Subject: driverless carrier for small plants and laboratories

Hello,

We equip small factories and laboratories where staff carry boxes between rooms all day. We want a laser-navigated driverless carrier with a flat load deck, and a touch screen on a column at its front. We expect to sell 200 a year.

It carries 80 kg, with the load's centre up to 100 mm off the middle of the deck. The clear load area should be at least 500 x 350 mm and no higher than 320 mm. The whole machine must stay within 800 x 500 mm and 1,000 mm high, turn on the spot in a 900 mm aisle, and weigh under 75 kg empty. The screen's centre should be at least 700 mm up, for people who stand.

Floors are dry, smooth and indoors, with ramps of 5%. We need at least 1 m/s, and seven hours on a charge at an average draw of 100 W. Our chargers are for 48 V systems.

People walk everywhere. Please design to ISO 3691-4: it must detect a person lying down (the 200 mm test cylinder) when driving forward, and stop within 1 m, laden, on the ramps too. Anyone on either side must be able to stop it, and staff must be able to push it aside after a fault. One technician with hand tools should change a battery or a drive wheel on site within 15 minutes.

The works cost should stay under 7,000 euros, with no more than 15,000 euros of tooling in total. Our manufacturer builds industrial vehicles: it has machining, fabrication, painting and electronics assembly in house, and regular suppliers of castings, mouldings, extrusions, springs and rubber.

Regards,
Head of purchasing

# The design

**What 80 kg and a 5% ramp ask**

I size the drives for the brief's limits: 75 kg empty plus 80 kg, so 155 kg. Starting uphill at 0.5 m/s², with a rolling coefficient of 0.02, takes 155 x (0.5 + 0.49 + 0.20) = 184 N. That is 92 N, or 6.9 N m, on each of two 150 mm wheels. A hand leaning on the screen is a second case; I allow 100 N.

Turning in the aisle settles the wheel layout. With the driven axle 240 mm behind the middle, a body of this size would sweep about 1,220 mm. With the axle in the middle it sweeps 775 mm. So there are two driven wheels amidships and four swivel casters, 480 x 300 mm apart.

**Keeping the drive wheels on the floor**

At the foot or crest of a 5% ramp, the floor under the axle lies 240 x 0.05 / 2 = 6 mm off the line between the casters. At the foot, rigid drives would hang in the air. Sprung casters would cure that, but the body would tilt with the load: 5 mm over 480 mm moves the laser plane by 52 mm at a distance of 5 m. So the frame stands solidly on its casters, and each drive wheel hangs on a trailing arm that rises 7 mm and drops 11 mm.

The pivot is 140 mm ahead of the axle. A 2.5 mm wire spring, 100 mm behind the axle, gives 2.21 N/mm x 47 mm = 104 N. At the wheel that is 104 x 240 / 140 = 178 N; the weight of arm, gearmotor and wheel brings it to about 220 N. A much stronger spring would take the casters off the floor: the empty robot weighs about 590 N, and the drives already carry 440 N.

On an uneven floor, two casters on a diagonal can carry all that the drives don't: 1,373 - 440 = 933 N, at 60 kg empty. With the 80 kg 100 mm off centre toward one of them, and the casters trailing 22 mm the other way, that one takes 933 / 2 + (78.5 + 20.5) N m / 0.566 m = 641 N. Casters for 70 kg, or 687 N, would carry that only at rest, since braking brings it to 727 N. The bought ones are rated for 100 kg, or 981 N.

**From motor to grip**

A 200 W servo of 0.64 N m through 20:1 at 90% gives 11.5 N m rated and 34 N m peak, and 3,000 rpm gives 1.18 m/s. Grip is the real limit: 0.6 x 220 = 132 N a wheel, against 92 N needed. At the ramp's foot the spring relaxes and leaves about 181 N on the wheel, so 109 N of grip.

From the gearhead's seat to the robot's middle there are only 104 mm. The motor with brake and encoder is 105 mm long before any gearing, so an inline unit doesn't fit. A right-angle gearhead lays the motor forward, with its tail near the pivot, where it moves little. Its own bearings, rated for 2,000 N, carry the wheel.

The pivot sits only 46 mm above the floor, because braking unloads the wheel by 46/140 of the braking force. The driver holds braking to 8 N m, or 107 N a wheel. That leaves 185 N on the wheel and 111 N of grip.

Each arm is 8 mm S235, laser-cut, with the gearhead's seat milled. It turns on a 12 mm steel pin in bronze bushes. The hub is turned aluminium with a polyurethane tread moulded on, which needs one small mould.

**Seeing a person who lies down**

A scanner high on the column would miss a 200 mm cylinder. The laser plane therefore lies at 195 mm, in a slot 38 mm high round the nose. The slot runs far enough back to leave 240 degrees of view. A second scanner at the tail would see backwards too, but the cost aim rules it out. The robot backs at a creep instead, with safety edges at both ends.

**A low deck over a tall battery**

The battery is 48 V, 20 Ah: 960 Wh against 700 Wh for the shift. With the computer above it, it needs 172.5 mm of height. A frame of 40 mm profiles above and below would leave 320 - 7 - 92 - 80 = 141 mm even at the highest deck allowed. A chassis of 3 mm S235, laser-cut, folded and welded, leaves 178 mm with the deck at 280 mm. Its cross members and beams close the wheel housings. Front and rear cross members are the same part, and so are the two beams.

The deck is 3 mm steel with 4 mm laminate glued on. Two ribs under it rest on the cross members and reach forward over the slot to carry the column. With the whole 785 N on one rib midway, and 60 mm of deck plate counted with it, the stress is 53.8 N m / 434 mm³ = 124 MPa.

**Skin and column without large tools**

Moulded covers of this size would use up the tooling budget several times over. The shell is 1.5 mm DC01, laser-cut, rolled at the corners and powder coated. The bumpers are bought safety edges on their maker's stock rail, bent to the shell.

The column is a welded box of the same sheet, 116 x 46 mm at the foot. The 100 N push at the screen stresses its foot to 50.7 N m / 8,350 mm³ = 6 MPa. The head leans back 25 degrees. More lean would suit a standing reader but would hang further over the load.

**Leads, stops and a dead robot**

The servo driver, converters, contactors and safety relay sit on one folded aluminium tray on rubber mounts. Motor leads rise through split grommets in it. Front, rear, deck and column are wired on the bench and plugged in.

Either stop button, one on each side, makes the driver slow the wheels. After 0.8 s the relay cuts torque and closes the brakes. A separate fused branch releases the brakes for pushing, even with the main switch off.

**Building and servicing it**

The welded chassis is coated first. Springs, arms, wheels and casters follow, then the battery bay, lidar, tray and harness. Covers, deck and column come next, and the battery last. A drive wheel comes out sideways through an arch, after four panel screws and four wheel bolts. The battery slides out behind a door with four screws, and finds a floating socket when it goes back.

**Check against the brief**

- **Payload and casters:** 641 N when standing on an uneven floor. Braking adds 35 N from the drives and at least 51 N from the load's inertia, so 727 N. A robot of 75 kg instead of 60 adds 147 / 2 + 3.2 / 0.566 = 79 N. That makes 806 N against 981 N. The robot's own inertia, ramps and tall loads add to that, so this isn't shown yet: they are to be worked out for the tallest load, then tested.
- **Load area and deck height:** met, 598 x 410 mm behind the column's foot against 500 x 350, at 280 mm against 320. For loads so tall that they reach the leaning head, 510 mm of the length is left.
- **Size and turning:** met, 690 x 450 x 882 mm within 800 x 500 x 1,000, sweeping 775 mm of the 900.
- **Mass:** about 60 kg by estimate, against 75; to be weighed.
- **Screen height:** met, 793 mm against 700.
- **Speed and ramps:** 1.18 m/s against 1, met. The climb holds forwards by calculation with a friction of 0.6; to be tested, also in reverse, where the drive force unloads the wheels.
- **Running time and voltage:** met when new, 9.6 h at 100 W from 48 V against seven; at 80% of its capacity, 7.7 h.
- **Lying person:** not met. The plane is at 195 mm, and before a 5% crest it rises by 50 mm per metre, over the cylinder's top. Nor is the scanner specified to performance level d, which ISO 3691-4 asks here. Detection and the rest of the standard are to be tested.
- **Stopping:** about 0.45 m on the level and 0.67 m down the ramp by estimate, before reaction time. Ballast up to 75 kg makes the latter 1.18² / 2 / (2 x 107 / 155 - 0.49) = 0.78 m; to be tested. That leaves 0.22 m, or 0.19 s, for scanner, relay and driver to react, and the brakes lock the wheels before it stands. Both have to be worked in; past 1 m, the top speed must drop.
- **Stop from either side:** not met for people who stand. Each side has a button, but only 191 mm up; ISO 13850 recommends 600 to 1,700 mm.
- **Pushing aside:** the brakes can be released with a charged battery; the force needed to push is to be tested. With a flat one, the charger or a 20 to 36 V pack must feed the charge socket.
- **Fifteen-minute changes:** to be tested.
- **Cost and tooling:** not costed; all parts and the tread's mould have to be priced against 7,000 and 15,000 euros. The single scanner, folded sheet, stock rail and shared pieces serve them.

These weak spots stay open. Grip doesn't grow with the load. From a standstill, a 5 mm sill would need about 340 N at the casters against 264 N of grip, or about 330 N once the drive force presses the wheels down, so sills must be taken rolling, or the casters must grow; the buyer has yet to say if there are any. A push of roughly 50 N at the screen starts to lift the empty robot's casters at one end. Sideways, 590 x 0.15 / 0.793 = 112 N tips it over, and a leaning hand may bring 100 N. The safety edges have only a 6 mm hollow to close, and a stop from just 0.15 m/s takes 7 mm. Nothing senses objects lower than 54 mm, and the lowest screws clear a level floor by 26 mm.

The model that follows has none of these changes yet. Until it has, it isn't safe enough among people, and all four hold up its release:

1. Choose a scanner of performance level d, and lower it and its slot, to a plane under 200 - 1.2 x (50 + 10 for tilt) = 128 mm, for the 1.2 m field at full speed; the chassis floor under the scanner, the range sensor before it, the sockets beside it and the motors' plugs behind it must make room.
2. Add low ballast and set the casters wider apart, within 75 kg and 500 mm; work out how much, then test by tilting.
3. Fit safety edges that reach well below 54 mm, to meet a foot, with more travel than a laden stop from the creep takes down the ramp, reaction time included; they add length, and width within the same 500 mm, so their depth and the casters' track have to be worked out together.
4. Put a stop button on each side of the column, at least 600 mm up.

design.py (build123d, millimetres) builds the pieces and their assembly, and ends with product, the parts list, where each made piece names the folder of its shop programs. Its other words: bodies: what moves as one, the first standing still; joins: how the copies of a body hold; joints: a tree, each at 0 in the pose drawn; stops: copies that meet at the end of a range; couples: gears, screws, belts and cables; rolls: how it runs on the floor; springs: their two ends; cables: drawn only; order: each copy with the way it comes from, and how far; show: about six seconds of the product at work; along: threaded on before the wire is fixed; carries: the load of its use; yearly: how many are made in a year; spec: the ratings, loads, sizes and flows of such a product; drives: what moves each axis; tools: tool points with their payload; unit: two parts of one bought reducer or screw. Part 1 of 3:

FILE: design.py
"""Laser-navigated carrier for 80 kg with a screen column. It drives toward -y; +x is its left side."""

import re
from functools import cache
from math import cos, hypot, radians, sin, sqrt, tan

from build123d import *


SIDES = (1, -1)
CLEAR = {3: 3.4, 4: 4.5, 5: 5.5, 6: 6.6, 8: 9}  # clearance holes, ISO 273 medium
CLINCH = {3: (4.2, 6.3, 1.5), 4: (5.4, 7.9, 2), 5: (6.4, 8.7, 2)}  # self-clinching nuts: shank, body, height


def corners(a, b):
    """The four corners of a pattern, a and b from its middle."""
    return [(i * a, j * b) for i in SIDES for j in SIDES]


def square_on(d):
    """Four holes on a circle, at 45 degrees to the axes."""
    return corners(d / 2 * cos(radians(45)), d / 2 * sin(radians(45)))


# Sheet thicknesses
skin, thin, plate, lug, pad = 1.5, 2, 3, 4, 6

# Shell
width, length, corner_r = 420, 660, 50
skirt_z, rim_z, deck_z = 54, 277, 280
wall_x, nose_y = width / 2 - skin, length / 2 - skin
seam_y, seam = 100, 1
slot_z, slot_top, slot_y = 178, 216, -140
fit_gap = 0.8  # round what lies inside the shell
low_screw_z, cover_hole = 108, 5.5  # the holes are wide, for the folds of the chassis
rivet_hole, rivet_head, rivet_l = 6, 9, 9  # M4 rivet nuts: the covers' springy legs ride onto their chamfered heads, clear of the walls
panel_screws = [(s * 84, z) for s in SIDES for z in (low_screw_z, 227)]
rear_screws = [(120, low_screw_z), (207, low_screw_z)]
front_screws = [(-y, z) for y, z in rear_screws] + [(-242, 131)]
vent_z, vent_d, vent_hole, vent_pitch = 185, 80, 3, 5.5
light_z, light_h, light_x, light_y = 260, 10, 128, 215
lens_t, lens_lap, led_t = 3, 4, 3
button_z, button_pitch, panel_hole = 246, 100, 22.3
eye_z, eye_pitch, eye_d = 124, 18, 6
stop_y, stop_z, stop_window, stop_head = 180, 191, 44, 40
stop_slant, stop_screw_r = 45, 32.5
stop_screws = [(stop_y + s * stop_screw_r * cos(radians(stop_slant)), stop_z + s * stop_screw_r * sin(radians(stop_slant))) for s in SIDES]
stop_recess, stop_bracket_w, stop_bracket_h, stop_foot = 21, 32, 48, 16
antenna_y, antenna_z, antenna_l, antenna_d, antenna_off = 116, 250, 110, 9, 8
rest_w, rest_d = 220, 15  # under the slot floor's front edge

# Ports under the side flaps
hinge_y, hinge_z, hinge_pin = -168, 170, 4
flap_w, flap_l, flap_ajar, flap_t = 52, 50, 8, 1.5
leaf_w, leaf_l, leaf_t, knuckle_w = 58, 56, 2, 10
hinge_off, flap_bore, knuckle_play = hinge_pin / 2 + leaf_t, hinge_pin + 0.4, 0.6
port_drop, port_hole, port_screws = 28, 24, [(9.5, 12), (-9.5, -12)]  # D-size panel socket, behind the chassis wall
port_z, port_window, port_l = hinge_z - port_drop, 30, 22

# Bumpers
bumper_z, bumper_h, bumper_out, bumper_y = 65, 22, 15, 122
rail_stem, rail_head = (2, 10), (3, 14)  # depth and height of the edge maker's stock T rail
rail_end = -bumper_y - 3
rail_screws_x, rail_screws_y = (-120, 0, 120), (140, 250)
lead_x, lead_hole = 156, 6  # the safety edge's lead passes through rail and cover
edge_at, edge_hole = (120, -305), 8.2  # the front edge's M8 socket in the base

# Deck
board_t = 4
deck_under = deck_z - board_t - plate
deck_inset, board_inset = 2.5, 5  # from the shell's face
cross_y = -slot_y - skin
cross_at, bolt_x, bolt_off = (-cross_y, cross_y - plate), 162, 12.5  # the front faces of both cross members, and the bolts behind them
deck_end, deck_side = (100, 307), (188, 192)
deck_bolts, deck_screws = [(s * bolt_x, y + bolt_off) for y in cross_at for s in SIDES], corners(*deck_end) + corners(*deck_side)
rib_x, rib_z, rib_ends = 76, 236, (-324, 310)
rib_waist, rib_waist_y, rib_foot = 20, (10, 115), 8  # the rib is shallow over the electrics and the battery
cage_w, cage_float = 12, 1.5  # the deck's nuts float in welded cages
ledge_w, ledge_lap = 34, 12

# Column, measured from its foot
column_y, column_d, foot_w, head_w, head_r = -321, 46, 116, 250, 15
column_z = deck_z + pad
flare_from, flare_to, flare_r = 230, 383, 380
knee_z, knee_r, lean, head_l = 366, 130, 25, 193
flange_w, flange_d, flange_r, flange_screws = 152, 50, 8, corners(67, 14)
flange_y = column_y + column_d / 2
duct_x, duct_clear, duct_nut = 32, 30, 36  # the column's socket in the deck plate, and the room for its plug and its nut
screen_drop, bezel, display = 98, (186, 122, 2.5), (154, 86)
screen_case, screen_screws = (173, 111, 28), corners(37.5, 20)
hatch, hatch_window, hatch_screws = (220, 134), (196, 100), corners(95, 58)
clamp_w, clamp_h, gasket_t, gasket_fitted = 186, 60, 3, 2

# Casters
caster_x, caster_y, caster_h, caster_d, caster_w, trail = 150, 240, 86, 65, 25, 22
caster_plate, caster_holes = 70, corners(26, 26)
pad_w = 80
casters = corners(caster_x, -caster_y)

# Chassis
base_z = caster_h + pad
floor_z, edge_plug_z = base_z + plate, base_z - 6
side_x = wall_x - fit_gap  # the side walls' outer face
base_end, base_side, base_corner, lip_x, lip_z = 325, 283, (196, 302), 150, 60
wall_top, tail_top = rib_z, 140
well_x, well_y, bay_y, motor_bay_x, motor_bay_y = 143, 79, 52, 71, -180
tie_w = 11  # a strip between the motors keeps both ends of the floor in line on the brake
cross_tab, cross_tab_l, arch_z = (140, 185), 24, 135
post_x, post_top, link_x, link_z = 90, 264, 112, 247  # the posts carry the sockets for covers and column
cross_windows, cross_window, window_r = [(s * 104, 150) for s in SIDES], (48, 26), 10
trim_t, trim_lap, trim_l = 1.5, 4, 144
slot_screws, slot_wall_top = [(x, 222) for x in (-150, 0, 150)], 230
beam_x, beam_top, beam_arch = 137, 163, 120
fan_z, fan_frame, vent_screws, fan_bore, fan_flange, fan_l = 198, 60, corners(25, 25), 56, 3.5, 15  # 60 mm fan frame
filter_w, filter_t, filter_r, filter_play = 64, 4, 4, 0.4  # the filter fills a window in the wall; with the side panel off, it and the fan come out there
fan_bracket_w, fan_foot, grille_slot, grille_slots = 72, 16, 7, 6
guard_z, guard_w, guard_ends, guard_foot = 28, 144, (-192, 105), 24
guard_screws = [(s * 50, y) for s in SIDES for y in (guard_ends[0] - 14, guard_ends[1] + 14)]

# Drive: x is measured from the middle of the robot, outward
wheel_d, wheel_w, wheel_x, tread_t, tread_r = 150, 40, 147, 8, 5
ridge_w, ridge_h = 24, 2  # locks the tread on the rim
axle_z = wheel_d / 2
ratio, motor_nm, motor_peak_nm, motor_rpm, efficiency = 20, 0.64, 1.9, 3000, 0.9
frame, spigot_d, bolt_circle, shaft_d, shaft_l, shaft_keyway = 60, 50, 70, 14, 30, (5, 9.3)  # 60 mm servo flange
flange_holes = square_on(bolt_circle)
gear_x, gear_l, gear_neck = 104, 96, 67
nose_d, gear_flange, gear_holes = 64, (88, 10), square_on(76)  # the gearhead's nose holds the wheel's bearings
motor_x = gear_x - gear_l + frame / 2
stator_l, brake_l, encoder_l, plug_off = 56, 28, 21, 7
hub_x, pilot_d, pilot_l, hub_bore, hub_circle, dowel = 166, 50, 3, 25, 40, (6, 12)  # ISO 9409-1-40-4-M6
hub_holes, dowel_at = square_on(hub_circle), (0, hub_circle / 2)
web_t, rim_t = 7, 6

# Suspension. The frame stands on its four casters. Each drive wheel hangs on a trailing arm, and a spring of 104 N on the arm's toe
# presses it on the floor with 220 N, laden or empty. It rises 7 onto a buffer, and drops 11 until the ring on the guide bolt meets the base.
arm_t, arm_l, pivot_z, arm_r, eye_r = 8, 140, 46, 46, 18
arm_bump, arm_droop = 3, 4.5
arm_x, arm_back, arm_belly = gear_x + arm_t / 2, 79, pivot_z - eye_r
boss_d, boss_l, pin_d, pin_play, pin_head = 25, 53.2, 12, 0.04, (15, 3)  # the pin's head passes under the skirt
bush_d, bush_l, bush_flange = 14, 15, (20, 2)
fork_gap, fork_w = 58, 36
clip_groove, clip_t = 9, 1.1  # DIN 6799
buffer_d, buffer_h, buffer_hole, buffer_y, tail_y, toe_z = 20, 10, 8, 66, 78, 40
spring_y, spring_d, spring_wire, spring_coils, spring_free = 100, 32, 2.5, 7, 94  # 2.2 N a mm
cup_d, cup_t, cup_screws, seat_t, seat_bore, seat_hole = 34, 3, [(0, s * 9.5) for s in SIDES], 2, 19, 23
centring_d, centring_l, cup_post, cup_tap, cup_drill = spring_d - 2 * spring_wire - 0.6, 5, 14, 13, 17
spring_z, spring_top = toe_z + cup_t, base_z - seat_t
guide_d, guide_l, guide_thread, guide_head = 8, 60, (6, 11), (13, 5.5)  # ISO 7379
rebound_d, rebound_h, washer_t = 28, 5, 3  # the washer is ISO 7094
tail_z = pivot_z + round((base_z - buffer_h - pivot_z) * cos(radians(arm_bump)) - (arm_l + buffer_y + buffer_d / 2) * sin(radians(arm_bump)), 1)
rebound_z = pivot_z + round((floor_z - pivot_z) / cos(radians(arm_droop)) + (arm_l + spring_y + rebound_d / 2) * tan(radians(arm_droop)), 1)
guide_z = rebound_z + rebound_h + washer_t - guide_l

# Battery
battery, battery_y, mat_t = (270, 170, 115), 227, 3
battery_z = floor_z + skin + mat_t
battery_top = battery_z + battery[2]
dock_at, dock_hole, dock_flange, dock_l = (32, 156), (44, 22), (72, 26, 4), (22, 18)  # its socket in the rear cross member; length behind and before the flange
dock_screws, dock_pins, contact_d, contact_l = [(s * 30, 0) for s in SIDES], [(s * 8, 0) for s in SIDES], 5, 10
cradle_h, cradle_end, battery_play, lip_end, lip_flare = 25, 327, 1, 308, 15
cradle_screws = [(x, battery_y + y) for x, y in corners(60, 55)]
strap_ends, strap_x, strap_foot = (157, 305), 156, 26
strap_top = battery_top + battery_play + thin
strap_screws = [(s * strap_x, y) for s in SIDES for y in (180, 294)]
door, door_screws = (310, 130), corners(148, 46)
door_window = (battery[0] + 2 * battery_play, battery[2] + battery_play)  # its sill is level with the mat, and its sides with the cradle's lips
door_z = battery_z + door_window[1] / 2
foam, foam_t, foam_x = (50, 80), 25, 95  # squeezed to 18 by the door
computer, computer_at, computer_screws = (114, 86, 50), (-8, 215), corners(25, 52)

# Switch panel: the strap's rear flange, behind holes in the rear cover
panel_y, panel_w, panel_top, switch_z, switch_l = 325.5, 224, 268, 244, 36
shoulder_x, shoulder_z = 82, 258  # its top corners are cut away, 6 clear of the rear cover's ledges and their screws
switch_x, switch_w, switch_hole, switch_screws = -20, 48, 32, corners(18, 18)
breaker_x, breaker_w, breaker_window, breaker_screws = 33, 38, (30, 20), [(0, s * 18) for s in SIDES]
terminal_x, terminal_pocket, pole_z = 12, (8, 30, 8), 10  # line and load terminals in the backs of both, one pole over the other
release_x, fuse_xs, fuse_hole, fuse_tab, reach_gap = -66, (72, 98), 12.3, (28, 8.5), 3  # charge fuse and release fuse
bridge_at, bridge_w, bridge_h, bridge_tab = (92, 232), 28.5, 11, 9  # GBPC case; the strap carries off its 7 W while charging

# Lidar and what stands in the nose
lidar_y, lidar_w, lidar_top = -262, 60, 185  # it scans 10 above its base, so under 200
lidar_z, lidar_head, lidar_screws = 123, (54, 24), corners(22, 22)
level_studs, level_ring, level_l, level_hole = [(0, -40), (42, 28), (-42, 28)], (4.3, 12, 13), 50, 6  # the rings are squeezed to 11
stand_w, stand_top, stand_foot, stand_ends, stand_tab = 104, 109, 24, (-48, 48), (48, -53, 135)
stand_screws = [(s * 66, lidar_y + y) for s in SIDES for y in (-33, 21)]
sensor, sensor_screws = (42, 11, 16), [(s * 16, eye_z) for s in SIDES]

# Electronics tray, and the braking resistor under it
resistor, resistor_at, resistor_screws = (86, 50, 24), (0, 84), [(s * 52, 0) for s in SIDES]
mount_h, mounts = 10, corners(160, 104)
tray_z = beam_top + mount_h
tray_top = tray_z + thin
tray_w, tray_l, tray_lip, tray_notch, dock_notch = 340, 262, 7.5, (137, -112), (80, 108)  # the notches pass the deck tabs and the battery's leads
entry_hole, entry_y, grommet_hole = 32, -5, 26
tray_entries, tray_grommets = [(s * motor_x, entry_y) for s in SIDES], [(s * 74, entry_y) for s in SIDES]
entry_leads = {"power": (-plug_off, -3, 7), "encoder": (plug_off, -5, 5), "brake": (plug_off, 6, 3)}  # place and diameter
rail_y, rail_l, rail_screws, din_h = 66, 330, (-140, 140), 7.5  # top-hat rail 35 x 7.5, EN 60715
module_l, module_step, module_h = 90, 36, 60
modules = {"contactor 2": (-131.5, 45), "precharge": (-99, 17.5), "contactor 1": (-67, 45), "terminals": (-28.5, 30), "24 V": (14, 52.5), "12 V": (58.5, 35),
           "release": (86, 17.5), "brakes": (101.5, 12), "relay": (131, 45)}  # x, width
end_stop_x, end_stop_w = 160, 8
driver, driver_at, driver_screws = (126, 86, 42), (0, -80), corners(69, 30)
router, router_at, router_screws = (64, 66, 28), (125, -62), [(s * 38, 0) for s in SIDES]
io_board, io_at, io_screws, standoff_l = (80, 100, 1.6), (-128, -46), corners(35, 45), 10
io_z = tray_z + standoff_l
io_plug_x, io_plug_pitch = 26, 11
io_columns = {1: ["24 V", "relay", "CAN driver", "CAN pc", "program", "screen", "front"],
              -1: ["light 4", "light 3", "fan", "speaker", "audio", "range"]}  # rear to front
io_plugs = {name: (s * io_plug_x, (3 - k) * io_plug_pitch) for s, column in io_columns.items() for k, name in enumerate(column)}
link_l, plug_l, plug_thread = 24, 34, 10  # round 22 mm sockets, and their screwed plugs


# ---------------------------------------------------------------- ways of drawing

def band(points, t, r, plane=Plane.XY):
    """The section of a sheet t thick along a middle line, bent to the inside radius r at each corner."""
    points = [Vector(p) for p in points]
    ways = [(b - a).normalized() for a, b in zip(points, points[1:])]
    left = [Vector(-w.Y, w.X) for w in ways]
    with BuildSketch(plane) as section:
        with BuildLine():
            for off in (t / 2, -t / 2):
                last = points[0] + left[0] * off
                for p, a, b, m, n in zip(points[1:], ways, ways[1:], left, left[1:]):
                    reach = (r + t / 2) * tan(radians(a.get_angle(b)) / 2)
                    Line(last, start := p - a * reach + m * off)
                    TangentArc(start, last := p + b * reach + n * off, tangent=a)
                Line(last, points[-1] + left[-1] * off)
            for p, n in ((points[0], left[0]), (points[-1], left[-1])):
                Line(p + n * t / 2, p - n * t / 2)
        make_face()
    return section.sketch


def outline(points, plane=Plane.XY, r=0):
    """A closed outline, its corners rounded to r."""
    with BuildSketch(plane) as shape:
        with BuildLine():
            Polyline(*points, close=True)
        make_face()
        if r:
            fillet(shape.vertices(), r)
    return shape.sketch


def turned(profile, mode=Mode.ADD):
    """Revolves a profile of (radius, z) about the z axis."""
    revolve(outline(profile, Plane.XZ), Axis.Z, mode=mode)


def holes(points, d, plane=Plane.XY, depth=1000):
    """Round holes, depth to each side of the plane."""
    with BuildSketch(plane) as circles:
        with Locations(*points):
            Circle(d / 2)
    extrude(circles.sketch, depth, both=True, mode=Mode.SUBTRACT)


def block(x, y, z, mode=Mode.ADD):
    """A box between two values on each axis."""
    with Locations((sum(x) / 2, sum(y) / 2, sum(z) / 2)):
        Box(abs(x[1] - x[0]), abs(y[1] - y[0]), abs(z[1] - z[0]), mode=mode)


def disc(d, z0, z1, at=(0, 0), mode=Mode.ADD):
    """A cylinder along z."""
    with Locations((*at, (z0 + z1) / 2)):
        Cylinder(d / 2, abs(z1 - z0), mode=mode)


def span(size, middle=0):
    return middle - size / 2, middle + size / 2


def moved(points, at):
    return [(x + at[0], y + at[1]) for x, y in points]


def hat(half, top, foot, t):
    """The middle line of a hat section that stands on z = 0; half is its outer half width."""
    side = [(half - t / 2, top - t / 2), (half - t / 2, t / 2), (half + foot, t / 2)]
    return [(-x, z) for x, z in side[::-1]] + side


def wrap(end_y, out):
    """A line round the nose, out from the shell's face, from end_y on one side to end_y on the other."""
    x, y = width / 2 + out, -length / 2 - out
    return [(-x, end_y), (-x, y), (x, y), (x, end_y)]


def round_corner(out, t, lap):
    """A strip of thickness t that lies behind a corner light's window and laps its ends."""
    x, y = width / 2 + out - t / 2, -length / 2 - out + t / 2
    return band([(light_x - lap, y), (x, y), (x, lap - light_y)], t, corner_r + out - t)


def nose_plan(end_y, gap):
    """The floor plan inside the front cover, back to end_y."""
    with BuildSketch() as plan:
        RectangleRounded(2 * (wall_x - gap), 2 * (nose_y - gap), corner_r - skin - gap)
        with Locations((0, end_y)):
            Rectangle(width, length, align=(Align.CENTER, Align.MIN), mode=Mode.SUBTRACT)
    return plan.sketch


# ---------------------------------------------------------------- shell

def cover_wrap(z0, z1):
    extrude(band(wrap(-seam_y - seam / 2, -skin / 2), skin, corner_r - skin, Plane.XY.offset(z0)), z1 - z0, dir=(0, 0, 1))


def light_windows():
    for s in SIDES:
        block((s * light_x, s * width), (-length, -light_y), span(light_h, light_z), Mode.SUBTRACT)


def rail_holes():
    holes([(x, bumper_z) for x in rail_screws_x], CLEAR[4], Plane.XZ)
    holes([(-y, bumper_z) for y in rail_screws_y], CLEAR[4], Plane.YZ)
    holes([(lead_x, bumper_z)], CLEAR[lead_hole], Plane.XZ)


def make_front_rim():
    """The band over the lidar slot; it is butt-welded to the front cover's two posts."""
    with BuildPart() as rim:
        cover_wrap(slot_top, rim_z)
        light_windows()
        holes([(k * button_pitch, button_z) for k in (-1, 0, 1)], panel_hole, Plane.XZ)
    return rim.part


def make_front_cover():
    with BuildPart() as cover:
        cover_wrap(skirt_z, slot_top)
        block(span(2 * width), (-length, slot_y), (slot_z, slot_top), Mode.SUBTRACT)
        rail_holes()
        holes([(s * eye_pitch / 2, eye_z) for s in SIDES], eye_d, Plane.XZ)
        holes(front_screws, cover_hole, Plane.YZ)
        holes([(hinge_y, port_z)], port_window, Plane.YZ)
    return cover.part


def make_rear_cover():
    """Drawn as the front cover lies, and fitted turned about z."""
    with BuildPart() as cover:
        cover_wrap(skirt_z, rim_z)
        light_windows()
        rail_holes()
        holes([(-y, z) for y, z in rear_screws], cover_hole, Plane.YZ)
        holes([(-stop_y, stop_z)], stop_window, Plane.YZ)
        holes([(-y, z) for y, z in stop_screws], CLEAR[3], Plane.YZ)
        holes([(-antenna_y, antenna_z)], CLEAR[6], Plane.YZ)
        for x, d in ((switch_x, switch_hole), (release_x, panel_hole + 2), *[(x, fuse_hole + 4) for x in fuse_xs]):
            holes([(-x, switch_z)], d + 2 * reach_gap, Plane.XZ)
        holes(moved(door_screws, (0, door_z)), CLINCH[4][0], Plane.XZ)
        with BuildSketch(Plane.XZ):
            with Locations((0, door_z)):
                RectangleRounded(*door_window, 2)
            with Locations((-breaker_x, switch_z)):
                RectangleRounded(*[side + 2 * reach_gap for side in breaker_window], 3)
        extrude(amount=length, mode=Mode.SUBTRACT)
    return cover.part


def make_battery_door():
    with BuildPart() as lid:
        with BuildSketch():
            RectangleRounded(*door, 6)
        extrude(amount=thin)
        holes(door_screws, CLEAR[4])
    return lid.part


@cache
def make_door_foam():
    """Presses the battery onto its socket and against the cradle's front lip.."""
    with BuildPart() as cushion:
        with BuildSketch():
            RectangleRounded(*foam, 5)
        extrude(amount=foam_t)
    return cushion.part


def make_floor_rest():
    """Welded inside the front cover, under the slot floor."""
    with BuildPart() as rest:
        extrude(outline([(-rest_w / 2, 0), (rest_w / 2, 0), (rest_w / 2, rest_d / 3), (0, rest_d), (-rest_w / 2, rest_d / 3)]), plate)
    return rest.part


def vent_rows():
    """Each row of the round vent: its height, its first hole and the number of holes."""
    rise, rows = vent_pitch * sin(radians(60)), []
    for j in range(-8, 9):
        row = [x for i in range(-8, 9) if (x := (i + j % 2 / 2) * vent_pitch) ** 2 + (j * rise) ** 2 <= (vent_d / 2 - 1) ** 2]
        rows.append((vent_z + j * rise, row[0], len(row)))
    return rows


@cache
def make_side_panel():
    with BuildPart() as panel:
        with BuildSketch():
            with Locations((0, (skirt_z + rim_z) / 2)):
                Rectangle(2 * seam_y - seam, rim_z - skirt_z)
            with Locations(*panel_screws):
                Circle(cover_hole / 2, mode=Mode.SUBTRACT)
            with Locations(*[(x + k * vent_pitch, z) for z, x, count in vent_rows() for k in range(count)]):
                Circle(vent_hole / 2, mode=Mode.SUBTRACT)
        extrude(amount=skin)
    return panel.part


def make_slot_floor():
    """The floor of the lidar slot, folded up into its back wall."""
    with BuildPart() as floor:
        back = slot_y + skin / 2
        extrude(band([(-length / 2, skin / 2), (back, skin / 2), (back, slot_wall_top - slot_z + skin)], skin, skin, Plane.YZ), wall_x, both=True)
        extrude(nose_plan(0, fit_gap), deck_z, mode=Mode.INTERSECT)
        block(span(lidar_w + 4), span(lidar_w + 4, lidar_y), (0, skin), Mode.SUBTRACT)
        holes(moved(level_studs[1:], (0, lidar_y)), level_hole)  # a hex key levels the lidar through these
        holes(moved(slot_screws, (0, skin - slot_z)), CLEAR[4], Plane.XZ.offset(-slot_y), 2 * skin)
    return floor.part


def make_slot_roof():
    with BuildPart() as roof:
        extrude(nose_plan(slot_y - fit_gap, 0), skin)
    return roof.part


@cache
def make_ledge():
    """Welded from below into each top corner of the shell."""
    with BuildPart() as ledge:
        with BuildSketch():
            RectangleRounded(2 * wall_x, 2 * nose_y, corner_r - skin)
            RectangleRounded(2 * (wall_x - ledge_w), 2 * (nose_y - ledge_w), corner_r - skin - ledge_w, mode=Mode.SUBTRACT)
            with Locations((deck_end[0] - ledge_lap, deck_side[1] - ledge_lap)):
                Rectangle(width, length, align=Align.MIN, mode=Mode.INTERSECT)
        extrude(amount=plate / 2, both=True)
        holes([deck_end, deck_side], 4 + 2 * cage_float)
    return ledge.part


@cache
def make_lens():
    with BuildPart() as lens:
        extrude(round_corner(-skin, lens_t, lens_lap), light_h / 2 + lens_lap, both=True)
    return lens.part


@cache
def make_led_strip():
    with BuildPart() as strip:
        extrude(round_corner(-skin - lens_t, led_t, 0), light_h / 2, both=True)
    return strip.part


@cache
def make_stop_bracket():
    """Carries the emergency stop behind its round window; it stands on z = 0, the shell's inner face."""
    with BuildPart() as bracket:
        extrude(band(hat(stop_bracket_h / 2, stop_recess, stop_foot, thin), thin, thin, Plane.YZ), stop_bracket_w / 2, both=True)
        holes([(0, 0)], panel_hole)
        holes([(0, s * stop_screw_r) for s in SIDES], CLINCH[3][0])
    return bracket.part


def rail_section(grow=0):
    """Half of the bumper rail's T and its mirror image: (out from the shell, up)."""
    (stem, low), (head, high) = rail_stem, rail_head
    half = [(0, low / 2 + grow), (stem - grow, low / 2 + grow), (stem - grow, high / 2 + grow), (stem + head + grow, high / 2 + grow)]
    return half + [(u, -v) for u, v in half[::-1]]


def bumper_start(end_y):
    return Plane((width / 2, end_y, 0), (1, 0, 0), (0, -1, 0))


def bumper_path(end_y):
    with BuildLine() as path:
        FilletPolyline(*wrap(end_y, 0)[::-1], radius=corner_r)
    return path.line


@cache
def make_bumper_rail():
    with BuildPart() as rail:
        sweep(outline(rail_section(), bumper_start(rail_end)), bumper_path(rail_end))
        holes([(x, 0) for x in rail_screws_x], 4, Plane.XZ)
        holes([(-y, 0) for y in rail_screws_y], 4, Plane.YZ)
        holes([(lead_x, 0)], lead_hole, Plane.XZ)
    return rail.part


@cache
def make_bumper():
    """A hollow safety edge with closed ends; its foot has the T slot for the rail."""
    with BuildPart() as bumper:
        with BuildSketch(bumper_start(-bumper_y)) as body:
            Rectangle(bumper_out, bumper_h, align=(Align.MIN, Align.CENTER))
            fillet(body.vertices().group_by(Axis.X)[-1], 9)
            add(outline(rail_section(0.1)), mode=Mode.SUBTRACT)
        sweep(path=bumper_path(-bumper_y))
        with BuildSketch(bumper_start(rail_end)):
            with Locations((10, 0)):
                SlotOverall(13, 6, rotation=90)
        sweep(path=bumper_path(rail_end), mode=Mode.SUBTRACT)
    return bumper.part


def knuckle(bore, t, side):
    """Three quarters of a ring about the y axis; its leaf hangs from it on that side of x."""
    with BuildSketch(Plane.XZ) as ring:
        Circle(bore / 2 + t)
        Circle(bore / 2, mode=Mode.SUBTRACT)
        Rectangle(2 * bore, 2 * bore, align=(Align.MIN if side > 0 else Align.MAX, Align.MAX), mode=Mode.SUBTRACT)
    return ring.sketch


@cache
def make_port_leaf():
    """The fixed leaf of a flap, about the hinge's axis; it is spot-welded to the front cover."""
    with BuildPart() as leaf:
        extrude(knuckle(hinge_pin, leaf_t, -1), leaf_w / 2, both=True)
        block((-hinge_off, leaf_t - hinge_off), span(leaf_w), (-leaf_l, 0))
        block(span(3 * hinge_off), span(leaf_w - 2 * knuckle_w), span(3 * hinge_off), Mode.SUBTRACT)
        holes([(0, -port_drop)], port_window, Plane.YZ)
    return leaf.part


@cache
def make_flap():
    """Its lip is the finger grip, and rests on the leaf with the flap ajar."""
    face = (flap_bore + flap_t) / 2
    lip = ((flap_l - flap_t) * sin(radians(flap_ajar)) + hinge_off - leaf_t) / cos(radians(flap_ajar))
    with BuildPart() as flap:
        extrude(knuckle(flap_bore, flap_t, 1), flap_w / 2, both=True)
        extrude(band([(face, 0), (face, flap_t / 2 - flap_l), (-lip, flap_t / 2 - flap_l)], flap_t, flap_t, Plane.XZ), flap_w / 2, both=True)
        for s in SIDES:
            block(span(3 * hinge_off), (s * (leaf_w / 2 - knuckle_w - knuckle_play), s * flap_w), span(3 * hinge_off), Mode.SUBTRACT)
    return flap.part


# ---------------------------------------------------------------- deck

def deck_blank(t, inset, duct):
    with BuildSketch() as plan:
        RectangleRounded(width - 2 * inset, length - 2 * inset, corner_r - inset)
    extrude(plan.sketch, t)
    holes(deck_bolts, CLEAR[5])
    holes(deck_screws, CLEAR[4])
    holes(moved(flange_screws, (0, flange_y)), CLEAR[6])
    holes([(duct_x, flange_y)], duct)


def make_deck_plate():
    with BuildPart() as deck:
        deck_blank(plate, deck_inset, panel_hole)
    return deck.part


def make_deck_board():
    with BuildPart() as board:
        deck_blank(board_t, board_inset, duct_clear)
        for d, points in ((5, deck_bolts), (4, deck_screws)):
            with Locations(*[(x, y, board_t) for x, y in points]):
                CounterSinkHole(CLEAR[d] / 2, 2.24 * d / 2, counter_sink_angle=90)  # ISO 10642
    return board.part


@cache
def make_deck_rib():
    """Carries the column over the lidar slot, and rests on both cross members.."""
    (front, rear), depth, (start, end), foot = rib_ends, deck_under - rib_z, rib_waist_y, cross_y - plate / 2
    under = [(front, -depth), (-seam_y, -depth), (start, -rib_waist), (end, -rib_waist), (foot - rib_foot, -depth), (foot + rib_foot, -depth), (2 * foot - end, -rib_waist), (rear, -rib_waist)]
    with BuildPart() as rib:
        extrude(outline([(front, 0), *under, (rear, 0)], Plane.YZ), plate / 2, both=True)
    return rib.part


def flange_blank(t, duct):
    with BuildSketch() as plan:
        RectangleRounded(flange_w, flange_d, flange_r)
    extrude(plan.sketch, t)
    holes([(duct_x, 0)], duct)


def make_column_pad():
    with BuildPart() as nut_plate:
        flange_blank(pad, duct_nut)
        holes(flange_screws, 6)
    return nut_plate.part


# ---------------------------------------------------------------- column

def head_plane(depth=0, drop=0):
    """The head's leaning face, depth behind the front and drop below the top; its z points out of the screen."""
    a, r, up = radians(lean), knee_r - depth, head_l - drop
    return Plane((0, knee_r - r * cos(a) + up * sin(a), knee_z + r * sin(a) + up * cos(a)), (1, 0, 0), (0, -cos(a), sin(a)))


def column_layer(depth, t):
    """The column seen from the side: a layer t thick that starts depth behind its front."""
    middle = depth + t / 2
    top = head_plane(middle).origin
    return band([(middle, 0), (middle, knee_z + (knee_r - middle) * tan(radians(lean) / 2)), (top.Y, top.Z)], t, knee_r - depth - t, Plane.YZ)


def flare(inset):
    """One edge of the column seen from the front, inset from the outside."""
    shift = inset * tan(radians(Vector(0, 1).get_angle(Vector((head_w - foot_w) / 2, flare_to - flare_from))) / 2)
    return [(foot_w / 2 - inset, 0), (foot_w / 2 - inset, flare_from + shift), (head_w / 2 - inset, flare_to + shift), (head_w / 2 - inset, 700)]


def column_face(depth):
    """The front or back sheet: rolled to the lean, cut to the flare, round at the top corners."""
    extrude(column_layer(depth, skin), head_w / 2, both=True)
    with BuildSketch(Plane.XZ) as front:
        with BuildLine():
            edge = flare(0)
            FilletPolyline(*edge, radius=flare_r)
            Polyline(edge[-1], (0, edge[-1][1]), (0, 0), edge[0])
        make_face()
        mirror(about=Plane.YZ)
    extrude(front.sketch, head_w, both=True, mode=Mode.INTERSECT)
    with BuildSketch(head_plane()) as tips:
        Rectangle(head_w + 2, 2 * head_r)
        with Locations((0, -2 * head_r)):
            RectangleRounded(head_w, 4 * head_r, head_r, mode=Mode.SUBTRACT)
    extrude(tips.sketch, 2 * column_d, both=True, mode=Mode.SUBTRACT)


def window(size, plane, r):
    with BuildSketch(plane) as opening:
        RectangleRounded(*size, r)
    extrude(opening.sketch, 2 * skin, both=True, mode=Mode.SUBTRACT)


def make_column_front():
    with BuildPart() as front:
        column_face(0)
        window((screen_case[0] + 1, screen_case[1] + 1), head_plane(0, screen_drop), 1)
    return front.part


def make_column_back():
    with BuildPart() as back:
        column_face(column_d - skin)
        window(hatch_window, head_plane(column_d, screen_drop), 8)
        holes(hatch_screws, CLINCH[3][0], head_plane(column_d, screen_drop), 2 * skin)
    return back.part


def make_column_band():
    """One strip makes both flared sides and the top, between the front and back sheets."""
    leg, x = 2 * head_r, (head_w - skin) / 2
    with BuildPart() as strip:
        for s in SIDES:
            extrude(band([(s * u, z) for u, z in flare(skin / 2)], skin, flare_r - skin / 2, Plane.XZ), head_w, both=True)
        extrude(column_layer(skin, column_d - 2 * skin), head_w, both=True, mode=Mode.INTERSECT)
        with BuildSketch(head_plane()):
            Rectangle(2 * head_w, 2 * leg)
        extrude(amount=2 * column_d, both=True, mode=Mode.SUBTRACT)
        top = band([(-x, -leg), (-x, -skin / 2), (x, -skin / 2), (x, -leg)], skin, head_r - skin, head_plane(column_d / 2))
        extrude(top, column_d / 2 - skin, both=True)
    return strip.part


def make_column_flange():
    with BuildPart() as flange:
        flange_blank(pad, duct_clear)
        holes(flange_screws, CLEAR[6])
    return flange.part


def make_hatch():
    with BuildPart() as lid:
        with BuildSketch():
            RectangleRounded(*hatch, 8)
        extrude(amount=skin)
        holes(hatch_screws, CLEAR[3])
    return lid.part


def make_screen_clamp():
    """Screwed to the screen's back."""
    x, leg = (clamp_w - thin) / 2, screen_case[2] - gasket_fitted - skin
    with BuildPart() as clamp:
        extrude(band([(-x, leg), (-x, -thin / 2), (x, -thin / 2), (x, leg)], thin, thin, Plane.XZ), clamp_h / 2, both=True)
        holes(screen_screws, CLEAR[4])
    return clamp.part


def make_screen_gasket():
    with BuildPart() as gasket:
        with BuildSketch():
            RectangleRounded(bezel[0] - 2, bezel[1] - 2, 3)
            Rectangle(screen_case[0] + 1, screen_case[1] + 1, mode=Mode.SUBTRACT)
        extrude(amount=gasket_t)
    return gasket.part


# ---------------------------------------------------------------- chassis

floor_screws = stand_screws + moved(resistor_screws, resistor_at) + strap_screws
wall_screws = panel_screws + front_screws + rear_screws


def make_base():
    """The floor with two side walls, which carry the deck's edges, and two lips that back the bumpers; heights are those in the robot.
    Each drive wheel comes off through an arch in its wall, and the fan through a window in the right one."""
    x, y, z, bend = side_x - plate / 2, base_end - plate / 2, base_z + plate / 2, 2 * plate
    side = [(-base_side, base_z), (-base_side, slot_z - skin), (-cross_y, slot_z - skin), (-cross_y, wall_top), (-seam_y, wall_top), (-seam_y, deck_under),
            (seam_y, deck_under), (seam_y, wall_top), (cross_y, wall_top), (cross_y, tail_top), (base_side, tail_top), (base_side, base_z)]
    quarter = [(side_x - bend, base_side), base_corner, (lip_x, base_end - bend)]
    half = quarter + [(-u, v) for u, v in quarter[::-1]]
    well = [(well_x, bay_y), (well_x, well_y), (width, well_y), (width, -well_y), (well_x, -well_y), (well_x, -bay_y), (motor_bay_x, -bay_y), (motor_bay_x, motor_bay_y),
            (tie_w / 2, motor_bay_y), (tie_w / 2, bay_y)]
    with BuildPart() as base:
        extrude(band([(-x, deck_under), (-x, z), (x, z), (x, deck_under)], plate, plate, Plane.XZ), base_side, both=True)
        extrude(outline(side, Plane.YZ), width, both=True, mode=Mode.INTERSECT)
        extrude(band([(-y, lip_z), (-y, z), (y, z), (y, lip_z)], plate, plate, Plane.YZ), lip_x, both=True)
        extrude(outline(half + [(-u, -v) for u, v in half], Plane.XY.offset(z)), plate / 2, both=True)
        for s in SIDES:
            extrude(outline([(s * u, v) for u, v in well], Plane.XY.offset(base_z), 6), bend, dir=(0, 0, 1), mode=Mode.SUBTRACT)
        with BuildSketch(Plane.YZ):
            with Locations((0, axle_z)):
                Circle(hypot(well_y, base_z + bend - axle_z))
            with Locations((0, base_z + bend)):
                Rectangle(length, deck_z, align=(Align.CENTER, Align.MAX), mode=Mode.SUBTRACT)
        extrude(amount=width, both=True, mode=Mode.SUBTRACT)
        holes([p for at in casters for p in moved(caster_holes, at)], 8)
        holes([(s * arm_x, buffer_y) for s in SIDES], buffer_hole)
        holes([(s * arm_x, spring_y) for s in SIDES], seat_hole)
        holes(guard_screws + floor_screws + cradle_screws, CLINCH[4][0])
        holes([edge_at], edge_hole)
        holes([(0, fan_z)], fan_bore, Plane.YZ.offset(x), plate)
        holes(moved(vent_screws, (0, fan_z)), 4, Plane.YZ.offset(x), plate)
        window([filter_w + 2 * filter_play] * 2, Plane((-x, 0, fan_z), (0, 1, 0), (1, 0, 0)), filter_r + filter_play)
        holes([(hinge_y, port_z)], port_hole, Plane.YZ)
        holes(wall_screws, rivet_hole, Plane.YZ)
        for s in SIDES:
            holes(moved([(s * u, v) for u, v in port_screws], (hinge_y, port_z)), 3, Plane.YZ.offset(s * side_x), 2 * plate)
    return base.part


@cache
def make_cross_member():
    """Its front face is y = 0; its two top tabs carry the deck. Front and rear are one piece."""
    y, top, inner, bend = plate / 2, deck_under - plate / 2, side_x - plate - 0.4, plate + 1
    half = [(motor_bay_x, arch_z), (motor_bay_x, floor_z), (inner - bend, floor_z), (inner, floor_z + bend), (inner, rib_z),
            (cross_tab[1], rib_z), (cross_tab[1], deck_z), (cross_tab[0], deck_z), (cross_tab[0], post_top), (post_x, post_top), (post_x, rib_z)]
    with BuildPart() as member:
        extrude(band([(y, floor_z), (y, top), (y + cross_tab_l, top)], plate, plate, Plane.YZ), inner, both=True)
        extrude(outline(half + [(-u, v) for u, v in half[::-1]], Plane.XZ), length, both=True, mode=Mode.INTERSECT)
        holes([(s * link_x, link_z) for s in SIDES], panel_hole, Plane.XZ)
        holes(slot_screws, CLINCH[4][0], Plane.XZ)
        holes(moved(dock_screws, dock_at), CLEAR[4], Plane.XZ)
        holes([(s * bolt_x, bolt_off) for s in SIDES], 5 + 2 * cage_float)
        with BuildSketch(Plane.XZ):
            with Locations(*cross_windows):
                RectangleRounded(*cross_window, window_r)
            with Locations(dock_at):
                RectangleRounded(*dock_hole, 3)
        extrude(amount=length, both=True, mode=Mode.SUBTRACT)
    return member.part


@cache
def make_beam():
    """Inner wall and roof of a wheel housing, which the cross members close at both ends; it backs the pivot, the buffer and the spring, and carries the tray."""
    x, top = beam_x + plate / 2, beam_top - plate / 2
    with BuildPart() as beam:
        extrude(band([(x, floor_z), (x, top), (side_x - plate - 0.4, top)], plate, plate, Plane.XZ), cross_y - plate, both=True)
        with BuildSketch(Plane.YZ):
            with Locations((0, floor_z)):
                RectangleRounded(2 * bay_y, 2 * (beam_arch - floor_z), 16)
        extrude(amount=width, mode=Mode.SUBTRACT)
        holes([p for p in mounts if p[0] > 0], CLINCH[4][0])
    return beam.part


def make_fan_bracket():
    """A hat behind the wall's window, which is z = 0. Filter and fan are screwed to it from outside, and its web is the finger guard."""
    with BuildPart() as bracket:
        extrude(band(hat(fan_bracket_w / 2, filter_t + fan_l + thin - plate, fan_foot, thin), thin, thin, Plane.XZ), filter_w / 2, both=True)
        holes(vent_screws, CLINCH[4][0])
        with BuildSketch() as grille:
            for k in range(grille_slots):
                x = (k - (grille_slots - 1) / 2) * (grille_slot + thin)
                with Locations((x, 0)):
                    SlotOverall(round(2 * sqrt((fan_bore / 2) ** 2 - x ** 2)), grille_slot, rotation=90)
        extrude(grille.sketch, fan_frame, mode=Mode.SUBTRACT)
    return bracket.part


@cache
def make_caster_pad():
    with BuildPart() as seat:
        with BuildSketch():
            RectangleRounded(pad_w, pad_w, 6)
        extrude(amount=pad)
        holes(caster_holes, 6)
    return seat.part


@cache
def make_pivot_fork():
    """About the pivot's axis, which is x."""
    x, top = (fork_gap + lug) / 2, base_z - pivot_z - lug / 2
    with BuildPart() as fork:
        extrude(band([(-x, -fork_w / 2), (-x, top), (x, top), (x, -fork_w / 2)], lug, lug, Plane.XZ), fork_w / 2, both=True)
        fillet(fork.edges().filter_by(Axis.X).group_by(Axis.Z)[0], 12)
        holes([(0, 0)], pin_d, Plane.YZ)
    return fork.part


def make_motor_guard():
    """Hangs under the base, which is z = 0, and keeps kerbs and litter from the motors."""
    front, rear = guard_ends
    line = [((front + rear) / 2 + y, -z) for y, z in hat((rear - front) / 2, base_z - guard_z, guard_foot, thin)]
    with BuildPart() as guard:
        extrude(band(line, thin, thin, Plane.YZ), guard_w / 2, both=True)
        holes(guard_screws, CLEAR[4])
    return guard.part


def make_battery_cradle():
    """The battery slides in from behind, between the flared side lips and up to the front lip."""
    x, half, z = (battery[0] + skin) / 2 + battery_play, battery[1] / 2, skin / 2
    front, knee, end = 2 * skin - half, lip_end - battery_y, cradle_end - battery_y
    fold = knee - 3 * skin
    with BuildPart() as cradle:
        extrude(band([(-x, cradle_h), (-x, z), (x, z), (x, cradle_h)], skin, skin, Plane.XZ.offset(-(front + fold) / 2)), (fold - front) / 2, both=True)
        extrude(band([(end, z), (-half - z, z), (-half - z, cradle_h)], skin, skin, Plane.YZ), x - 3 * skin, both=True)
        for s in SIDES:
            mouth = [(s * x, fold), (s * x, knee), (s * (x + (end - knee - skin) * tan(radians(lip_flare))), end - skin)]
            extrude(band(mouth, skin, skin, Plane.XY.offset(4 * skin)), cradle_h - 4 * skin, dir=(0, 0, 1))
        holes(moved(cradle_screws, (0, -battery_y)), CLEAR[4])
    return cradle.part


def make_battery_strap():
    """A bridge over battery and cradle that keeps the battery from lifting. It carries the computer and the diode bridge, and its rear flange is the switch panel."""
    half, (front, rear), top = battery[0] / 2 + 2 * battery_play + skin + thin, strap_ends, strap_top - floor_z
    face, z = Plane.XZ.offset(-panel_y), switch_z - floor_z
    with BuildPart() as strap:
        extrude(band(hat(half, top, strap_foot, thin), thin, thin, Plane.XZ.offset(-(front + rear) / 2)), (rear - front) / 2, both=True)
        flange = [(rear, top - thin / 2), (panel_y - thin / 2, top - thin / 2), (panel_y - thin / 2, panel_top - floor_z)]
        extrude(band(flange, thin, thin, Plane.YZ), panel_w / 2, both=True)
        for s in SIDES:
            block((s * shoulder_x, s * panel_w), (rear, length), (shoulder_z - floor_z, panel_top), Mode.SUBTRACT)
        holes(strap_screws, CLEAR[4])
        holes([bridge_at], 5)
        holes(moved(computer_screws, computer_at), 4)
        for x, d in ((switch_x, switch_hole), (release_x, panel_hole), *[(x, fuse_hole) for x in fuse_xs]):
            holes([(x, z)], d, face, 2 * thin)
        holes(moved(switch_screws, (switch_x, z)) + moved(breaker_screws, (breaker_x, z)), CLEAR[4], face, 2 * thin)
        window(breaker_window, face.shift_origin((breaker_x, panel_y, z)), 1)
    return strap.part


def make_battery_mat():
    """The battery slides on it from the door's sill."""
    front, rear = 4 - battery[1] / 2, cradle_end - battery_y
    with BuildPart() as mat:
        with BuildSketch():
            with Locations((0, (front + rear) / 2)):
                RectangleRounded(battery[0] - 8, rear - front, 5)
        extrude(amount=mat_t)
        holes(moved(cradle_screws, (0, -battery_y)), 12)
    return mat.part


def make_lidar_stand():
    """A hat on the base with three levelling studs; its front tab holds the range sensor."""
    top, (front, rear), (tab_w, tab_y, tab_z) = stand_top - floor_z, stand_ends, stand_tab
    with BuildPart() as stand:
        extrude(band(hat(stand_w / 2, top, stand_foot, thin), thin, thin, Plane.XZ.offset(-(front + rear) / 2)), (rear - front) / 2, both=True)
        tab = [(front, top - thin / 2), (tab_y + thin / 2, top - thin / 2), (tab_y + thin / 2, tab_z - floor_z)]
        extrude(band(tab, thin, thin, Plane.YZ), tab_w / 2, both=True)
        holes(moved(stand_screws, (0, -lidar_y)), CLEAR[4])
        holes(level_studs, 4)
        holes(moved(sensor_screws, (0, -floor_z)), CLEAR[3], Plane.XZ.offset(-tab_y), 2 * thin)
    return stand.part


def make_lidar_plate():
    with BuildPart() as table:
        extrude(outline([(51, 37), (51, 16), (32, -30), (9, -48), (-9, -48), (-32, -30), (-51, 16), (-51, 37)], r=5), plate / 2, both=True)
        holes(level_studs, CLEAR[4])
        holes(lidar_screws, CLEAR[3])
    return table.part


tray_nuts = moved(driver_screws, driver_at) + moved(router_screws, router_at) + [(x, rail_y) for x in rail_screws]


def make_tray():
    y = (tray_l - thin) / 2
    with BuildPart() as tray:
        extrude(band([(-y, -tray_lip), (-y, thin / 2), (y, thin / 2), (y, -tray_lip)], thin, thin, Plane.YZ), tray_w / 2, both=True)
        for s in SIDES:
            block((s * tray_notch[0], s * tray_w), (-tray_l, tray_notch[1]), span(4 * tray_lip), Mode.SUBTRACT)
        block(span(dock_notch[0], dock_at[0]), (dock_notch[1], tray_l), span(4 * tray_lip), Mode.SUBTRACT)
        holes(mounts, CLEAR[4])
        holes(tray_nuts, CLINCH[4][0])
        holes(moved(io_screws, io_at), CLINCH[3][0])
        holes(tray_entries, entry_hole)
        holes(tray_grommets, grommet_hole)
    return tray.part


def make_io_board():
    with BuildPart() as board:
        with BuildSketch():
            Rectangle(*io_board[:2])
        extrude(amount=io_board[2])
        holes(io_screws, 3.2)
    return board.part


# ---------------------------------------------------------------- drive: z of these pieces runs along the axle

@cache
def make_swing_arm():
    """About the axle, y up and x rearward: the pivot's eye, the gearhead's seat, the tail that meets the buffer, and the toe under the spring."""
    toe, eye = spring_y + cup_d / 2 + 3, (-arm_l, pivot_z - axle_z)
    side = [(-arm_l, arm_belly), (toe, arm_belly), (toe, toe_z), (tail_y, toe_z), (tail_y, tail_z), (0, tail_z), (0, arm_back), (-arm_l, pivot_z + eye_r)]
    with BuildPart() as arm:
        with BuildSketch() as blank:
            add(outline(moved(side, (0, -axle_z))))
            fillet(blank.vertices().filter_by_position(Axis.X, tail_y, toe), 3)
            Circle(arm_r)
            with Locations(eye):
                Circle(eye_r)
        extrude(amount=arm_t / 2, both=True)
        holes([eye], boss_d + 0.4)
        holes(gear_holes, CLEAR[5])
        holes([(spring_y + y, 0) for _, y in cup_screws], CLEAR[4], Plane.XZ)
        r, z = nose_d / 2, arm_t / 2
        turned([(0, -z), (r + 0.5, -z), (r, 0.5 - z), (r, z - 0.5), (r + 0.5, z), (0, z)], Mode.SUBTRACT)
    return arm.part


def sleeve(bore, outside, z0, z1, c):
    """The profile of a ring with all four edges chamfered by c."""
    a, b = bore / 2, outside / 2
    return [(a + c, z0), (b - c, z0), (b, z0 + c), (b, z1 - c), (b - c, z1), (a + c, z1), (a, z1 - c), (a, z0 + c)]


@cache
def make_pivot_boss():
    with BuildPart() as boss:
        turned(sleeve(bush_d, boss_d, *span(boss_l), 0.5))
    return boss.part


pin_grip = fork_gap + 2 * lug + 0.8
pin_l = pin_grip + clip_t + 3.2


@cache
def make_pivot_pin():
    """The head stands on z = 0."""
    r, g, (head, h) = (pin_d - pin_play) / 2, clip_groove / 2, pin_head
    far = -pin_grip - clip_t - 0.05
    with BuildPart() as pin:
        turned([(0, h), (head / 2 - 0.5, h), (head / 2, h - 0.5), (head / 2, 0), (r, 0), (r, -pin_grip), (g, -pin_grip), (g, far), (r, far),
                (r, 1 - pin_l), (r - 1, -pin_l), (0, -pin_l)])
    return pin.part


@cache
def make_spring_cup():
    """Screwed on the arm's toe, which is z = 0. The guide bolt in its post keeps the spring on the base when the arm is taken out from below."""
    r, c, p, step, top = cup_d / 2, centring_d / 2, cup_post / 2, cup_t + centring_l, guide_z - toe_z
    thread_r, core_r = guide_thread[0] / 2, guide_thread[0] / 2 - 0.5
    with BuildPart() as cup:
        turned([(0, 0), (r - 0.5, 0), (r, 0.5), (r, cup_t), (c, cup_t), (c, step - 1), (c - 1, step), (p, step), (p, top - 0.5), (p - 0.5, top),
                (thread_r + 0.3, top), (thread_r, top - 0.3), (thread_r, top - cup_tap), (core_r, top - cup_tap), (core_r, top - cup_drill), (0, top - cup_drill - 0.6 * core_r)])
        holes(cup_screws, 4)
    return cup.part

@cache
def make_spring_seat():
    """Centres the spring's upper end in a hole of the base, whose underside is z = 0; the guide bolt swings free in its bore."""
    r, c, b, nose, low, top = cup_d / 2, centring_d / 2, seat_bore / 2, seat_hole / 2 - 0.15, -seat_t - centring_l, plate - 0.2
    with BuildPart() as seat:
        turned([(b, low), (c - 1, low), (c, low + 1), (c, -seat_t), (r, -seat_t), (r, 0), (nose, 0), (nose, top - 0.5), (nose - 0.5, top), (b, top)])
    return seat.part


@cache
def make_spring():
    """A coil spring at its fitted length."""
    with BuildPart() as spring:
        disc(spring_d, 0, spring_top - spring_z)
        holes([(0, 0)], spring_d - 2 * spring_wire)
    return spring.part


@cache
def make_wheel_hub():
    """A rim with a web in its middle, which is centred and bolted on the gearhead's flange; its inner edge is z = 0."""
    r, p, b, seat = wheel_d / 2 - tread_t, pilot_d / 2, hub_bore / 2, hub_x - wheel_x
    inside, back, face, (near, far) = r - rim_t, seat - pilot_l, seat + web_t, span(ridge_w, wheel_w / 2)
    with BuildPart() as hub:
        turned([(inside + 1, 0), (r, 0), (r, near), (r + ridge_h, near), (r + ridge_h, far), (r, far), (r, wheel_w),
                (inside + 1, wheel_w), (inside, wheel_w - 1), (inside, face + 3), (inside - 3, face), (b, face), (b, seat),
                (p, seat), (p, back + 0.5), (p + 0.5, back), (inside - 3, back), (inside, back - 3), (inside, 1)])
        holes(hub_holes, CLEAR[6])
        holes([dowel_at], dowel[0] + 0.2)
    return hub.part


@cache
def make_tread():
    with BuildPart() as tread:
        with BuildSketch(Plane.XZ) as section:
            with Locations((wheel_d / 2, 0)):
                Rectangle(tread_t, wheel_w, align=(Align.MAX, Align.MIN))
            fillet(section.vertices().group_by(Axis.X)[-1], tread_r)
        revolve(axis=Axis.Z)
        disc(wheel_d - 2 * (tread_t - ridge_h), *span(ridge_w, wheel_w / 2), mode=Mode.SUBTRACT)
    return tread.part


# ---------------------------------------------------------------- bought units

@cache
def make_ring(bore, outside, h):
    """Rubber rings, washers and standoffs."""
    with BuildPart() as ring:
        disc(outside, 0, h)
        holes([(0, 0)], bore)
    return ring.part


@cache
def make_bush(bore, outside, long, flange, t):
    """A flanged bush; the flange stands on z = 0."""
    with BuildPart() as bush:
        turned([(bore / 2, t), (flange / 2, t), (flange / 2, 0), (outside / 2, 0), (outside / 2, t + 0.4 - long), (outside / 2 - 0.4, t - long), (bore / 2, t - long)])
    return bush.part


@cache
def make_grommet(hole, t):
    r = hole / 2
    with BuildPart() as grommet:
        turned([(r - 2, -1.5), (r + 1.5, -1.5), (r + 2, 0), (r, 0), (r, t), (r + 2, t), (r + 1.5, t + 1.5), (r - 2, t + 1.5)])
    return grommet.part


@cache
def make_buffer():
    """A push-in rubber buffer; it hangs under a sheet whose underside is z = 0."""
    r, stem = buffer_d / 2, buffer_hole / 2
    with BuildPart() as buffer:
        turned([(0, -buffer_h), (r, -buffer_h), (r, 0), (stem, 0), (stem, plate), (stem + 1.5, plate), (stem - 1, plate + 4), (0, plate + 4)])
    return buffer.part


@cache
def make_cable_entry():
    """A split rubber plug in the tray that grips one motor's three leads."""
    with BuildPart() as entry:
        add(make_grommet(entry_hole, thin))
        disc(entry_hole - 3, -1.5, thin + 1.5)
        for x, y, d in entry_leads.values():
            holes([(x, y)], d)
    return entry.part


@cache
def make_window_trim():
    """Rubber edging in a cross member's window; the sheet lies from z = 0 up."""
    with BuildPart() as trim:
        for grow, z, t in ((trim_lap, -trim_t, trim_t), (0, 0, plate), (trim_lap, plate, trim_t)):
            with BuildSketch(Plane.XY.offset(z)):
                RectangleRounded(cross_window[0] + 2 * grow, cross_window[1] + 2 * grow, window_r + grow)
                RectangleRounded(cross_window[0] - 2 * trim_t, cross_window[1] - 2 * trim_t, window_r - trim_t, mode=Mode.SUBTRACT)
            extrude(amount=t)
    return trim.part


@cache
def make_edge_trim():
    """Rubber edging on a cross member's top, which is z = 0."""
    with BuildPart() as trim:
        block(span(trim_l), (-trim_t, plate + trim_t), (-trim_lap, trim_t))
        block(span(trim_l), (0, plate), (-trim_lap, 0), Mode.SUBTRACT)
    return trim.part


@cache
def make_e_clip():
    with BuildPart() as clip:
        disc(18.5, 0, clip_t)
        holes([(0, 0)], clip_groove)
        block((0, 10), span(7.6), (0, clip_t), Mode.SUBTRACT)
    return clip.part


def servo_square(z0, z1, cut=4):
    """A length of the 60 mm frame, its corners cut back."""
    with BuildSketch(Plane.XY.offset(z0)) as square:
        Rectangle(frame, frame)
        chamfer(square.vertices(), cut)
    extrude(square.sketch, z1 - z0)


bevel_z = motor_x - gear_x  # where the motor's axis meets the axle's
planet_stage = (-36, -14)
flange_z = hub_x - gear_x  # the output flange's face
input_plane = Plane((0, -gear_neck, bevel_z), (1, 0, 0), (0, 1, 0))


def shaft_key():
    """The 5 x 5 x 16 key that comes in a 14 mm shaft."""
    with BuildSketch(Plane.YZ) as key:
        with Locations((0, 18)):
            SlotOverall(16, shaft_keyway[0] - 0.02, rotation=90)
    extrude(key.sketch, shaft_keyway[1] - 0.3)


@cache
def make_gearhead_case():
    """Mounting flange on z = 0, the nose with the wheel bearings, planetary stage, bevel box, and the motor adapter toward -y."""
    (flange, t), r, seat, end = gear_flange, nose_d / 2 - 0.02, arm_t + 2, flange_z - pilot_l - 2
    with BuildPart() as case:
        turned([(0, -t), (flange / 2, -t), (flange / 2, 0), (r, 0), (r, seat), (r - 1, seat + 2), (r - 1, end - 1), (r - 2, end), (0, end)])
        disc(frame - 1, bevel_z + frame / 2, -t)
        servo_square(-gear_l, bevel_z + frame / 2)
        with Locations(input_plane):
            Box(frame, frame, 16, align=(Align.CENTER, Align.CENTER, Align.MIN))
            Cylinder(frame / 2 - 3, gear_neck - frame / 2, align=(Align.CENTER, Align.CENTER, Align.MIN))
        disc(20.2, bevel_z + 10, end, mode=Mode.SUBTRACT)
        disc(pilot_d + 0.1, flange_z - 16, end, mode=Mode.SUBTRACT)
        disc(44, bevel_z - 14, bevel_z + 20, mode=Mode.SUBTRACT)
        disc(48, *planet_stage, mode=Mode.SUBTRACT)
        holes([(0, 0)], 24.2, input_plane, gear_neck - 8)
        holes([(0, 0)], 29, input_plane, 20)
        holes([(0, 0)], spigot_d, input_plane, 4)
        holes(gear_holes, 5, Plane.XY, t)
        holes(flange_holes, 5, input_plane, 10)
    return case.part


@cache
def make_gearhead_output():
    """Bevel wheel, planet carrier and the ISO 9409-1 flange with its dowel."""
    p, back = pilot_d / 2 - 0.015, flange_z - 15.95
    with BuildPart() as shaft:
        turned([(0, bevel_z + 8.2), (14, bevel_z + 8.2), (21, bevel_z + 12.2), (21, bevel_z + 19.9), (10.05, bevel_z + 19.9), (10.05, back),
                (p, back), (p, flange_z - 0.5), (p - 0.5, flange_z), (0, flange_z)])
        disc(47, planet_stage[0] + 0.05, planet_stage[1] - 0.05)
        holes(hub_holes, 6, Plane.XY.offset(flange_z), 12)
        disc(dowel[0], flange_z, flange_z + dowel[1] / 2, dowel_at)
    return shaft.part


@cache
def make_gearhead_input():
    """The bevel pinion with its keyed hub, along the motor's shaft."""
    with BuildPart() as pinion:
        turned([(shaft_d / 2, 6), (14, 6), (14, 19.95), (12.05, 19.95), (12.05, gear_neck - 21), (8.05, gear_neck - 14), (0, gear_neck - 14), (0, shaft_l), (shaft_d / 2, shaft_l)])
        block((0, shaft_keyway[1]), span(shaft_keyway[0]), (0, shaft_l), Mode.SUBTRACT)
    return pinion.part


@cache
def make_servo_stator():
    """The flange is z = 0; the power plug stands on its +y side."""
    with BuildPart() as stator:
        servo_square(-7, 0, 2)
        disc(spigot_d - 0.02, 0, 3)
        servo_square(-stator_l, -7, 18)
        block(span(14, plug_off), (frame / 2, frame / 2 + 15), (-50, -26))
        disc(31, 6 - stator_l, -9, mode=Mode.SUBTRACT)
        holes([(0, 0)], shaft_d + 0.1)
        holes(flange_holes, CLEAR[5])
    return stator.part


@cache
def make_servo_rotor():
    tail = -stator_l - brake_l
    with BuildPart() as rotor:
        disc(shaft_d, tail - 8, shaft_l)
        disc(30, 6.1 - stator_l, -9.1)
        disc(40, tail + 9, tail + 13)
        shaft_key()
    return rotor.part


@cache
def make_servo_brake():
    tail = -stator_l - brake_l
    with BuildPart() as brake:
        servo_square(tail, -stator_l, 18)
        block(span(8, -plug_off), (frame / 2, frame / 2 + 8), (-stator_l - 16, -stator_l - 4))
        disc(42, tail + 8.8, tail + 13.2, mode=Mode.SUBTRACT)
        holes([(0, 0)], shaft_d + 1)
    return brake.part


@cache
def make_servo_encoder():
    tail = -stator_l - brake_l
    with BuildPart() as encoder:
        servo_square(tail - encoder_l, tail, 18)
        block(span(12, -plug_off), (frame / 2, frame / 2 + 18), (tail - 19, tail - 1))
        disc(30, tail - 10, tail, mode=Mode.SUBTRACT)
    return encoder.part


@cache
def make_caster_plate():
    """Its top is z = 0; the king pin carries the fork between two ball races."""
    with BuildPart() as top:
        with BuildSketch():
            RectangleRounded(caster_plate, caster_plate, 6)
        extrude(amount=-plate)
        holes(caster_holes, CLEAR[6])
        turned([(0, -plate), (24, -plate), (24, -11), (6, -11), (6, -18.2), (12, -18.2), (12, -21), (0, -21)])
    return top.part


@cache
def make_caster_fork():
    axle, x = caster_d / 2 - caster_h, caster_w / 2 + 2
    with BuildPart() as fork:
        disc(48, -18, -11.1)
        extrude(outline([(-18, -14), (20, -14), (trail + 11, axle - 2), (trail + 3, axle - 11), (trail - 8, axle - 7)], Plane.YZ, 2), x + 2.5, both=True)
        block(span(2 * x), span(200), (-caster_h, -18), Mode.SUBTRACT)
        holes([(0, 0)], 12.1)
        with Locations((0, trail, axle)):
            Cylinder(4, 2 * x + 11, rotation=(0, 90, 0))
    return fork.part


@cache
def make_caster_wheel():
    with BuildPart() as wheel:
        Cylinder(caster_d / 2, caster_w)
        fillet(wheel.edges().filter_by(GeomType.CIRCLE), 4)
        for s in SIDES:
            disc(caster_d - 22, s * (caster_w / 2 - 4), s * caster_w, mode=Mode.SUBTRACT)
        disc(24, *span(caster_w + 3.6))
        holes([(0, 0)], 8.1)
    return wheel.part


dock_plugs = {"battery": 2, "battery charge": 14, "battery data": -12}  # the leads on the socket's top
